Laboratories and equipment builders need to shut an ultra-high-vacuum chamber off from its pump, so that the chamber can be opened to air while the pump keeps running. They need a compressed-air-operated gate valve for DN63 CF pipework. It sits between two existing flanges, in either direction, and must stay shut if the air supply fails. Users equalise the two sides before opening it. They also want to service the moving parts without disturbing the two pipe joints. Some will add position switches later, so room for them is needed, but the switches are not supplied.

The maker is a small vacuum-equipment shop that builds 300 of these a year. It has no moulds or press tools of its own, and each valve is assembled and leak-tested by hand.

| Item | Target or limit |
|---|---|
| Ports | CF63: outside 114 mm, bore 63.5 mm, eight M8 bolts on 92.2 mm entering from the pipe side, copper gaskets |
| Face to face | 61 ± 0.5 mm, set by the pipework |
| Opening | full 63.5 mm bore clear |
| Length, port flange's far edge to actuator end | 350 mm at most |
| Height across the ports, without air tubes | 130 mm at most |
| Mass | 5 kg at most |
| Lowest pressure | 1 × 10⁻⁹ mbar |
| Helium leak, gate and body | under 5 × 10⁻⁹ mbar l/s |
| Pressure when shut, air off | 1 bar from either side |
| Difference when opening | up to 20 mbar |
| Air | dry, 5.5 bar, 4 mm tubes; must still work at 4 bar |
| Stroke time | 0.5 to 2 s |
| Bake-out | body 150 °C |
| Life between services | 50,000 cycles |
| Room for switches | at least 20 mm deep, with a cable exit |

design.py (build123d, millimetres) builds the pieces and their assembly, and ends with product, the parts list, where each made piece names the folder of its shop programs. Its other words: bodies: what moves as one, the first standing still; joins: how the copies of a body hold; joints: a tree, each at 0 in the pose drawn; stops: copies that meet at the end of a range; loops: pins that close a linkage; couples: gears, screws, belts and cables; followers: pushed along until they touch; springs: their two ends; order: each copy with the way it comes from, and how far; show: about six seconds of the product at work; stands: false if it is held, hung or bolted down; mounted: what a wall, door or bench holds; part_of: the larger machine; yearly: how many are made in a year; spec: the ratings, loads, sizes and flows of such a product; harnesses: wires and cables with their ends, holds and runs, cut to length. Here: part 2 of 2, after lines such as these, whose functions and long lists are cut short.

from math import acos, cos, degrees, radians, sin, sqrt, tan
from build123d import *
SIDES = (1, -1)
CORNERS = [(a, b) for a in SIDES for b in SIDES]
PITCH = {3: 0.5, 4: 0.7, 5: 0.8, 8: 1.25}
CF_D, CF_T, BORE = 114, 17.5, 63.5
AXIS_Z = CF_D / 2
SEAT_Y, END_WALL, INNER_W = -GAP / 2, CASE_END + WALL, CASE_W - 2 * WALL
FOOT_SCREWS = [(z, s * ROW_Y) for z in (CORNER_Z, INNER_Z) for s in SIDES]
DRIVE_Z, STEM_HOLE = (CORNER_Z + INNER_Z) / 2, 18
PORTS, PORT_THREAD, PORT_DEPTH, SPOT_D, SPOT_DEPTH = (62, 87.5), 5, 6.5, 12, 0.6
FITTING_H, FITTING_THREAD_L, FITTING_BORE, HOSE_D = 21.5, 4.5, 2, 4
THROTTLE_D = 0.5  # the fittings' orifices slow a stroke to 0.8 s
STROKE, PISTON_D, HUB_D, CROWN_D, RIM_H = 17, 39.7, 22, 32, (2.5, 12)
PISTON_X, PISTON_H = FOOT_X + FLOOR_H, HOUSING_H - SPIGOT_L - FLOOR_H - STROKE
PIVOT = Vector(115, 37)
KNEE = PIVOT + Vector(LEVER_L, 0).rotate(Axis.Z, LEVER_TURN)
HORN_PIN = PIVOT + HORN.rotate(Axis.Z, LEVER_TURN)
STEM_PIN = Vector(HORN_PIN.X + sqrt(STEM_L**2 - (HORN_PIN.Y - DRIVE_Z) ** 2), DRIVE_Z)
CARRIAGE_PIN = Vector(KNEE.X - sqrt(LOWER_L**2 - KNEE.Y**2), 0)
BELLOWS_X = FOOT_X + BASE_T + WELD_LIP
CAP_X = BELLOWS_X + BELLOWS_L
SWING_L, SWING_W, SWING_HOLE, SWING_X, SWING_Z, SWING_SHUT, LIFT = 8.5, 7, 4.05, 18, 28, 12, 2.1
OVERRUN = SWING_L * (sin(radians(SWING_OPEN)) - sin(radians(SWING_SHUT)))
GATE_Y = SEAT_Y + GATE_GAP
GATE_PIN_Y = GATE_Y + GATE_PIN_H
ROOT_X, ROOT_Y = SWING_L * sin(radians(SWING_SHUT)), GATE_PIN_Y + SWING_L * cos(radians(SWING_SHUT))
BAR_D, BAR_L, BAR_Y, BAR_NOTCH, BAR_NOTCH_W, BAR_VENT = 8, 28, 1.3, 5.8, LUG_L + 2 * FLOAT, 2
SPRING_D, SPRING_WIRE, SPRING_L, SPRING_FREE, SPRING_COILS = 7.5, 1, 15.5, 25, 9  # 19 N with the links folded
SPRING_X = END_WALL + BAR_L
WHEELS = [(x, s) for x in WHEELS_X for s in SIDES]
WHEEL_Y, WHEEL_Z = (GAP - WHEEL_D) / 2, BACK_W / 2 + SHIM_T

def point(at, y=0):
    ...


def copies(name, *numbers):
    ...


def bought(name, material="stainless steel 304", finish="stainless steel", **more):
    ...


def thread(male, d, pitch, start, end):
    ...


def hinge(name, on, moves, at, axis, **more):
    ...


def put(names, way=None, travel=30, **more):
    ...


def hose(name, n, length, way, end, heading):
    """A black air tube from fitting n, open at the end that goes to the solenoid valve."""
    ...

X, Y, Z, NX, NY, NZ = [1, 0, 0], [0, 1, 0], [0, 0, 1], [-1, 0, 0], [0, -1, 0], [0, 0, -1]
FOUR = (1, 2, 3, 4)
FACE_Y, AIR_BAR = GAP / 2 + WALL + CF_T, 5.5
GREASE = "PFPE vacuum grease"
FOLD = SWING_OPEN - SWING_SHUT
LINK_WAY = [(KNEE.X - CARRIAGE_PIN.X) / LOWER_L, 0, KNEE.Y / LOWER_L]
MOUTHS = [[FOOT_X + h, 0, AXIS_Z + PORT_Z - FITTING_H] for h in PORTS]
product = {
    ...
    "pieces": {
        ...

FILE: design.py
        "Air fitting": bought("cap-nut tube fitting M5, 4 mm tube, with 0.5 orifice and sealing washer, 10 bar", "brass", "nickel", grams=11,
                              threads=thread(True, PORT_THREAD, PITCH[PORT_THREAD], 0, -FITTING_THREAD_L)),
    },
    "bodies": {
        "body": ["Rim-1"],
        "piston": ["Shaft-1", "Piston-1", "Jam nut-1", "Wear ring-1", "Cylinder O-ring-1", "Bellows cap-1", "Link pin-4", "E-clip-4", *copies("Circlip", 1, 2), "Shaft O-ring-1", "Rod O-ring-2"],
        "stem link": ["Stem link-1"],
        "lever": [*copies("Lever", 1, 2), *copies("Link pin", 2, 3), *copies("E-clip", 2, 3)],
        "lower link": ["Lower link-1", "Rod end-1", "Link nut-1"],
        "carriage": ["Strongback-1", "Link pin-5", "E-clip-5", "Gate spring-1", *[f"{name}-{n}" for name in ("Axle", "Guide button", "Shim", "Bearing inner ring", "Long dowel") for n in FOUR]],
        "bar": ["Carriage bar-1"],
        "gate": ["Gate-1", "Gate O-ring-1", *copies("Short dowel", *FOUR)],
        "front links": copies("Swing link", 3, 4),
        "rear links": copies("Swing link", 1, 2),
        **{f"wheel {n}": [f"Wheel-{n}", f"Bearing outer ring-{n}"] for n in FOUR},
    },
    "joins": [
        # The body is tack-welded metal to metal in a jig that clocks the bolt holes, then brazed in a vacuum furnace.
        *[[f"Side plate-{n}", other, how] for n in (1, 2) for other in ("Rim-1", f"Port flange-{n}", "Body flange-1") for how in ("weld", "braze")],
        ["Rim-1", "Body flange-1", "braze"], ["Pivot post-1", "Bonnet-1", "braze"],
        ["Bellows-1", "Bellows base-1", "weld"],
        *[[f"{a}-{n}", b.format(n), "press"] for n in FOUR for a, b in (
            ("Axle", "Strongback-1"), ("Guide button", "Axle-{}"), ("Bearing outer ring", "Wheel-{}"), ("Long dowel", "Strongback-1"), ("Short dowel", "Gate-1"))],
        ["Link pin-5", "Strongback-1", "press"], ["Bush-1", "Housing-1", "press"], ["Cord bushing-1", "Cover-1", "snap"],
    ],
    "joints": [
        {"name": "stroke", "type": "slide", "on": "body", "moves": "piston", "at": [PISTON_X, 0, AXIS_Z + DRIVE_Z], "axis": X, "range": [0, STROKE]},
        hinge("stem", "piston", "stem link", point(STEM_PIN), NY),
        hinge("lever", "body", "lever", point(PIVOT), NY),
        hinge("knee", "lever", "lower link", point(KNEE), NY),
        {"name": "travel", "type": "slide", "on": "body", "moves": "carriage", "at": [0, 0, AXIS_Z], "axis": X, "range": [-0.3, 76.6]},
        {"name": "overrun", "type": "slide", "on": "carriage", "moves": "bar", "at": [SPRING_X, BAR_Y, AXIS_Z], "axis": NX, "range": [-0.3, OVERRUN]},
        hinge("front swing", "carriage", "front links", [ROOT_X - SWING_X, ROOT_Y, AXIS_Z], NZ),
        hinge("rear swing", "carriage", "rear links", [ROOT_X + SWING_X, ROOT_Y, AXIS_Z], NZ),
        hinge("gate", "front links", "gate", [-SWING_X, GATE_PIN_Y, AXIS_Z], Z),
        *[hinge(f"wheel {n}", "carriage", f"wheel {n}", [x, WHEEL_Y, AXIS_Z + s * WHEEL_Z], Z) for n, (x, s) in zip(FOUR, WHEELS)],
    ],
    "loops": [
        {"between": ["stem link", "lever"], "at": point(HORN_PIN), "axis": Y},
        {"between": ["lower link", "carriage"], "at": point(CARRIAGE_PIN), "axis": Y},
    ],
    "followers": [{"joint": "overrun", "between": ["Carriage bar-1", "Rim-1"], "toward": 1}],
    "couples": [
        # Links, gate and strongback form a pinned parallelogram; the bar's notch rocks it by a sine law, here its mean ratio
        {"follows": "front swing", "drive": "overrun", "ratio": FOLD / OVERRUN, "between": ["Gate-1", "Carriage bar-1"]},
        {"follows": "rear swing", "drive": "front swing", "ratio": 1, "between": ["Swing link-1", "Short dowel-1"]},
        {"follows": "gate", "drive": "rear swing", "ratio": 1, "between": ["Short dowel-1", "Swing link-1"]},
        *[{"follows": f"wheel {n}", "drive": "travel", "between": [f"Wheel-{n}", "Side plate-2"], "friction": True} for n in FOUR],
    ],
    "stops": [{"joint": "stroke", "at": 0, "between": ["Piston-1", "Housing-1"]}, {"joint": "stroke", "at": STROKE, "between": ["Piston-1", "Cylinder top-1"]}],
    "springs": [
        {"copy": "Gate spring-1", "from": ["bar", [SPRING_X, BAR_Y, AXIS_Z]], "to": ["carriage", [SPRING_X + SPRING_L, BAR_Y, AXIS_Z]]},
        {"copy": "Bellows-1", "from": ["body", [BELLOWS_X, 0, AXIS_Z + DRIVE_Z]], "to": ["piston", [CAP_X, 0, AXIS_Z + DRIVE_Z]]},
    ],
    "order": [
        {"group": "case", "steps": [
            put("Rim-1"), put("Side plate-1", NY), put("Side plate-2", Y), put("Port flange-1", NY), put("Port flange-2", Y), put("Body flange-1", X)]},
        {"group": "bonnet", "steps": [put("Bonnet-1"), put("Pivot post-1", NX)]},
        {"group": "bellows", "steps": [put("Bellows base-1"), put("Bellows-1", X), put("Bellows cap-1", X), put("Base O-ring-1", NX)]},
        *[{"group": f"wheel {n}", "steps": [
            put(f"Wheel-{n}"), put([f"Bearing outer ring-{n}", f"Bearing inner ring-{n}"], [0, 0, -b]), put(f"Axle-{n}", [0, 0, b]), put(f"Shim-{n}", [0, 0, -b])]}
          for n, (_, b) in zip(FOUR, CORNERS)],
        {"group": "gate", "steps": [
            put("Gate-1"), put(copies("Short dowel", 1, 3), Z), put(copies("Short dowel", 2, 4), NZ),
            put(copies("Swing link", 1, 3), Z, grease=GREASE), put(copies("Swing link", 2, 4), NZ, grease=GREASE), put("Gate O-ring-1", NY)]},
        {"group": "lower link", "steps": [put("Rod end-1"), put("Link nut-1", LINK_WAY), put("Lower link-1", LINK_WAY)]},
        {"group": "carriage", "steps": [
            put("Strongback-1"), put("Link pin-5", Y), put("@lower link", NY), put("E-clip-5", Z, 10),
            put("Gate spring-1", NX, 40), put("Carriage bar-1", NX, 40, grease=GREASE), put("@gate", NY),
            put(copies("Long dowel", 1, 3), Z), put(copies("Long dowel", 2, 4), NZ),
            *[put(f"@wheel {n}", [0, 0, b]) for n, (_, b) in zip(FOUR, CORNERS)],
            put(copies("Guide button", 1, 3), Z), put(copies("Guide button", 2, 4), NZ)]},
        {"group": "stem", "steps": [
            put("Shaft-1"), put("Circlip-1", NX, 40), put("Shaft O-ring-1", X, 70), put("Stem link-1", NX), put("Link pin-4", Y), put("E-clip-4", Z),
            put("Lever-1", Y), put("Lever-2", NY), put("Link pin-2", Y), put("E-clip-2", Z)]},
        {"group": "housing", "steps": [put("Housing-1"), put("Rod O-ring-1", X, 60, grease=GREASE), put("Bush-1", X, 60)]},
        {"group": "piston", "steps": [put("Piston-1"), put("Rod O-ring-2", NX), put("Cylinder O-ring-1", NX), put("Wear ring-1", X)]},
        {"group": "top", "steps": [put("Cylinder top-1"), put("Cylinder O-ring-2", NX)]},
        {"group": "cover", "steps": [put("Cover-1"), put("Cord bushing-1", NZ)]},
        {"group": "works", "steps": [
            put("@bonnet"), put("Bonnet O-ring-1", NX), put("@stem", NX, 100), put("Link pin-1", Y), put("E-clip-1", Z),
            put("@carriage", NX), put("Link pin-3", Y), put("E-clip-3", Z), put("@bellows", X, 90), put("Circlip-2", X, 60),
            put("@housing", X, 90), put(copies("Keeper screw", 1, 2), NX), put("@piston", X, 40, grease=GREASE), put("Jam nut-1", X),
            put("@top", X), put(copies("Top screw", *FOUR), X)]},  # the knee is seen to lock before the works go in
        put("@case"), put("@works", X, 170), put(copies("Bonnet screw", *FOUR), X),
        *[put(f"Housing screw-{n}", path=[[19, 0, 0], [0, y, z - DRIVE_Z]]) for n, (z, y) in enumerate(FOOT_SCREWS, 1)],
        put("@cover", X), put(copies("Cover screw", 1, 2), X, 40), put(copies("Air fitting", 1, 2), NZ, 10),
    ],
    "harnesses": [
        hose("Opening air", 1, 168, [(179, -17, 7), (158, -32, 3), (138, -47, 3), (127, -77, 6)], (113, -128, 18), (-0.35, -0.9, 0.2)),
        hose("Closing air", 2, 157, [(208, -27, 6), (193, -44, 4), (165, -60, 6)], (115, -92, 24), (-0.7, -0.6, 0.35)),
    ],
    "show": [{"move": {"stroke": STROKE}, "seconds": 3}, {"move": {"stroke": 0}, "seconds": 3}],
    "stands": False,
    "mounted": copies("Port flange", 1, 2),
    "part_of": "vacuum system",
    "spec": {
        "mates": [[f"Port flange-{n}", "CF63 flange", [0, -s * FACE_Y, AXIS_Z], [0, -s, 0]] for n, s in zip((1, 2), SIDES)],
        "size": [313, 61, 116], "grams": 4100, "mbar": 1e-9,
        "bake_c": 150,  # the body only: the actuator and its tubes bear 60, and need cooling air during a bake
        "vacuum": ["Rim-1", "Body flange-1", "Bonnet-1", "Bellows base-1", "Bellows-1", "Bellows cap-1", "Shaft-1", "Gate-1",
                   *copies("Side plate", 1, 2), *copies("Port flange", 1, 2)],  # the walls; linkage and carriage lie within them
        "flows": [
            {"of": "vacuum", "bar": 1, "in": [0, -FACE_Y + 3, AXIS_Z], "out": [0, FACE_Y - 3, AXIS_Z], "open": {"stroke": STROKE}, "shut": {"stroke": 0}, "bore": BORE},
            *[{"of": "air", "bar": AIR_BAR, "in": [x, y, z + 2], "out": [x - 1.5, 0, AXIS_Z + DRIVE_Z + 15], "bore": THROTTLE_D} for x, y, z in MOUTHS],
        ],
        "work": [{"drive": "stroke", "by": "fluid", "out": "travel", "travel": 76, "newtons": 30, "rated": 690},  # the free travel
                 {"drive": "stroke", "by": "fluid", "out": "overrun", "travel": 4, "newtons": 290, "rated": 690}],  # seating the gate
        # On the gate, one bar and the O-ring; on the bar, the thrust that seats the gate against both
        "loads": [{"in": "Housing-1", "bar": AIR_BAR}, {"on": "Gate-1", "newtons": 385 + 590, "way": Y, "at": [0, GATE_Y, AXIS_Z]},
                  {"on": "Carriage bar-1", "newtons": 470, "way": X, "at": [END_WALL, BAR_Y, AXIS_Z]}],
    },
}
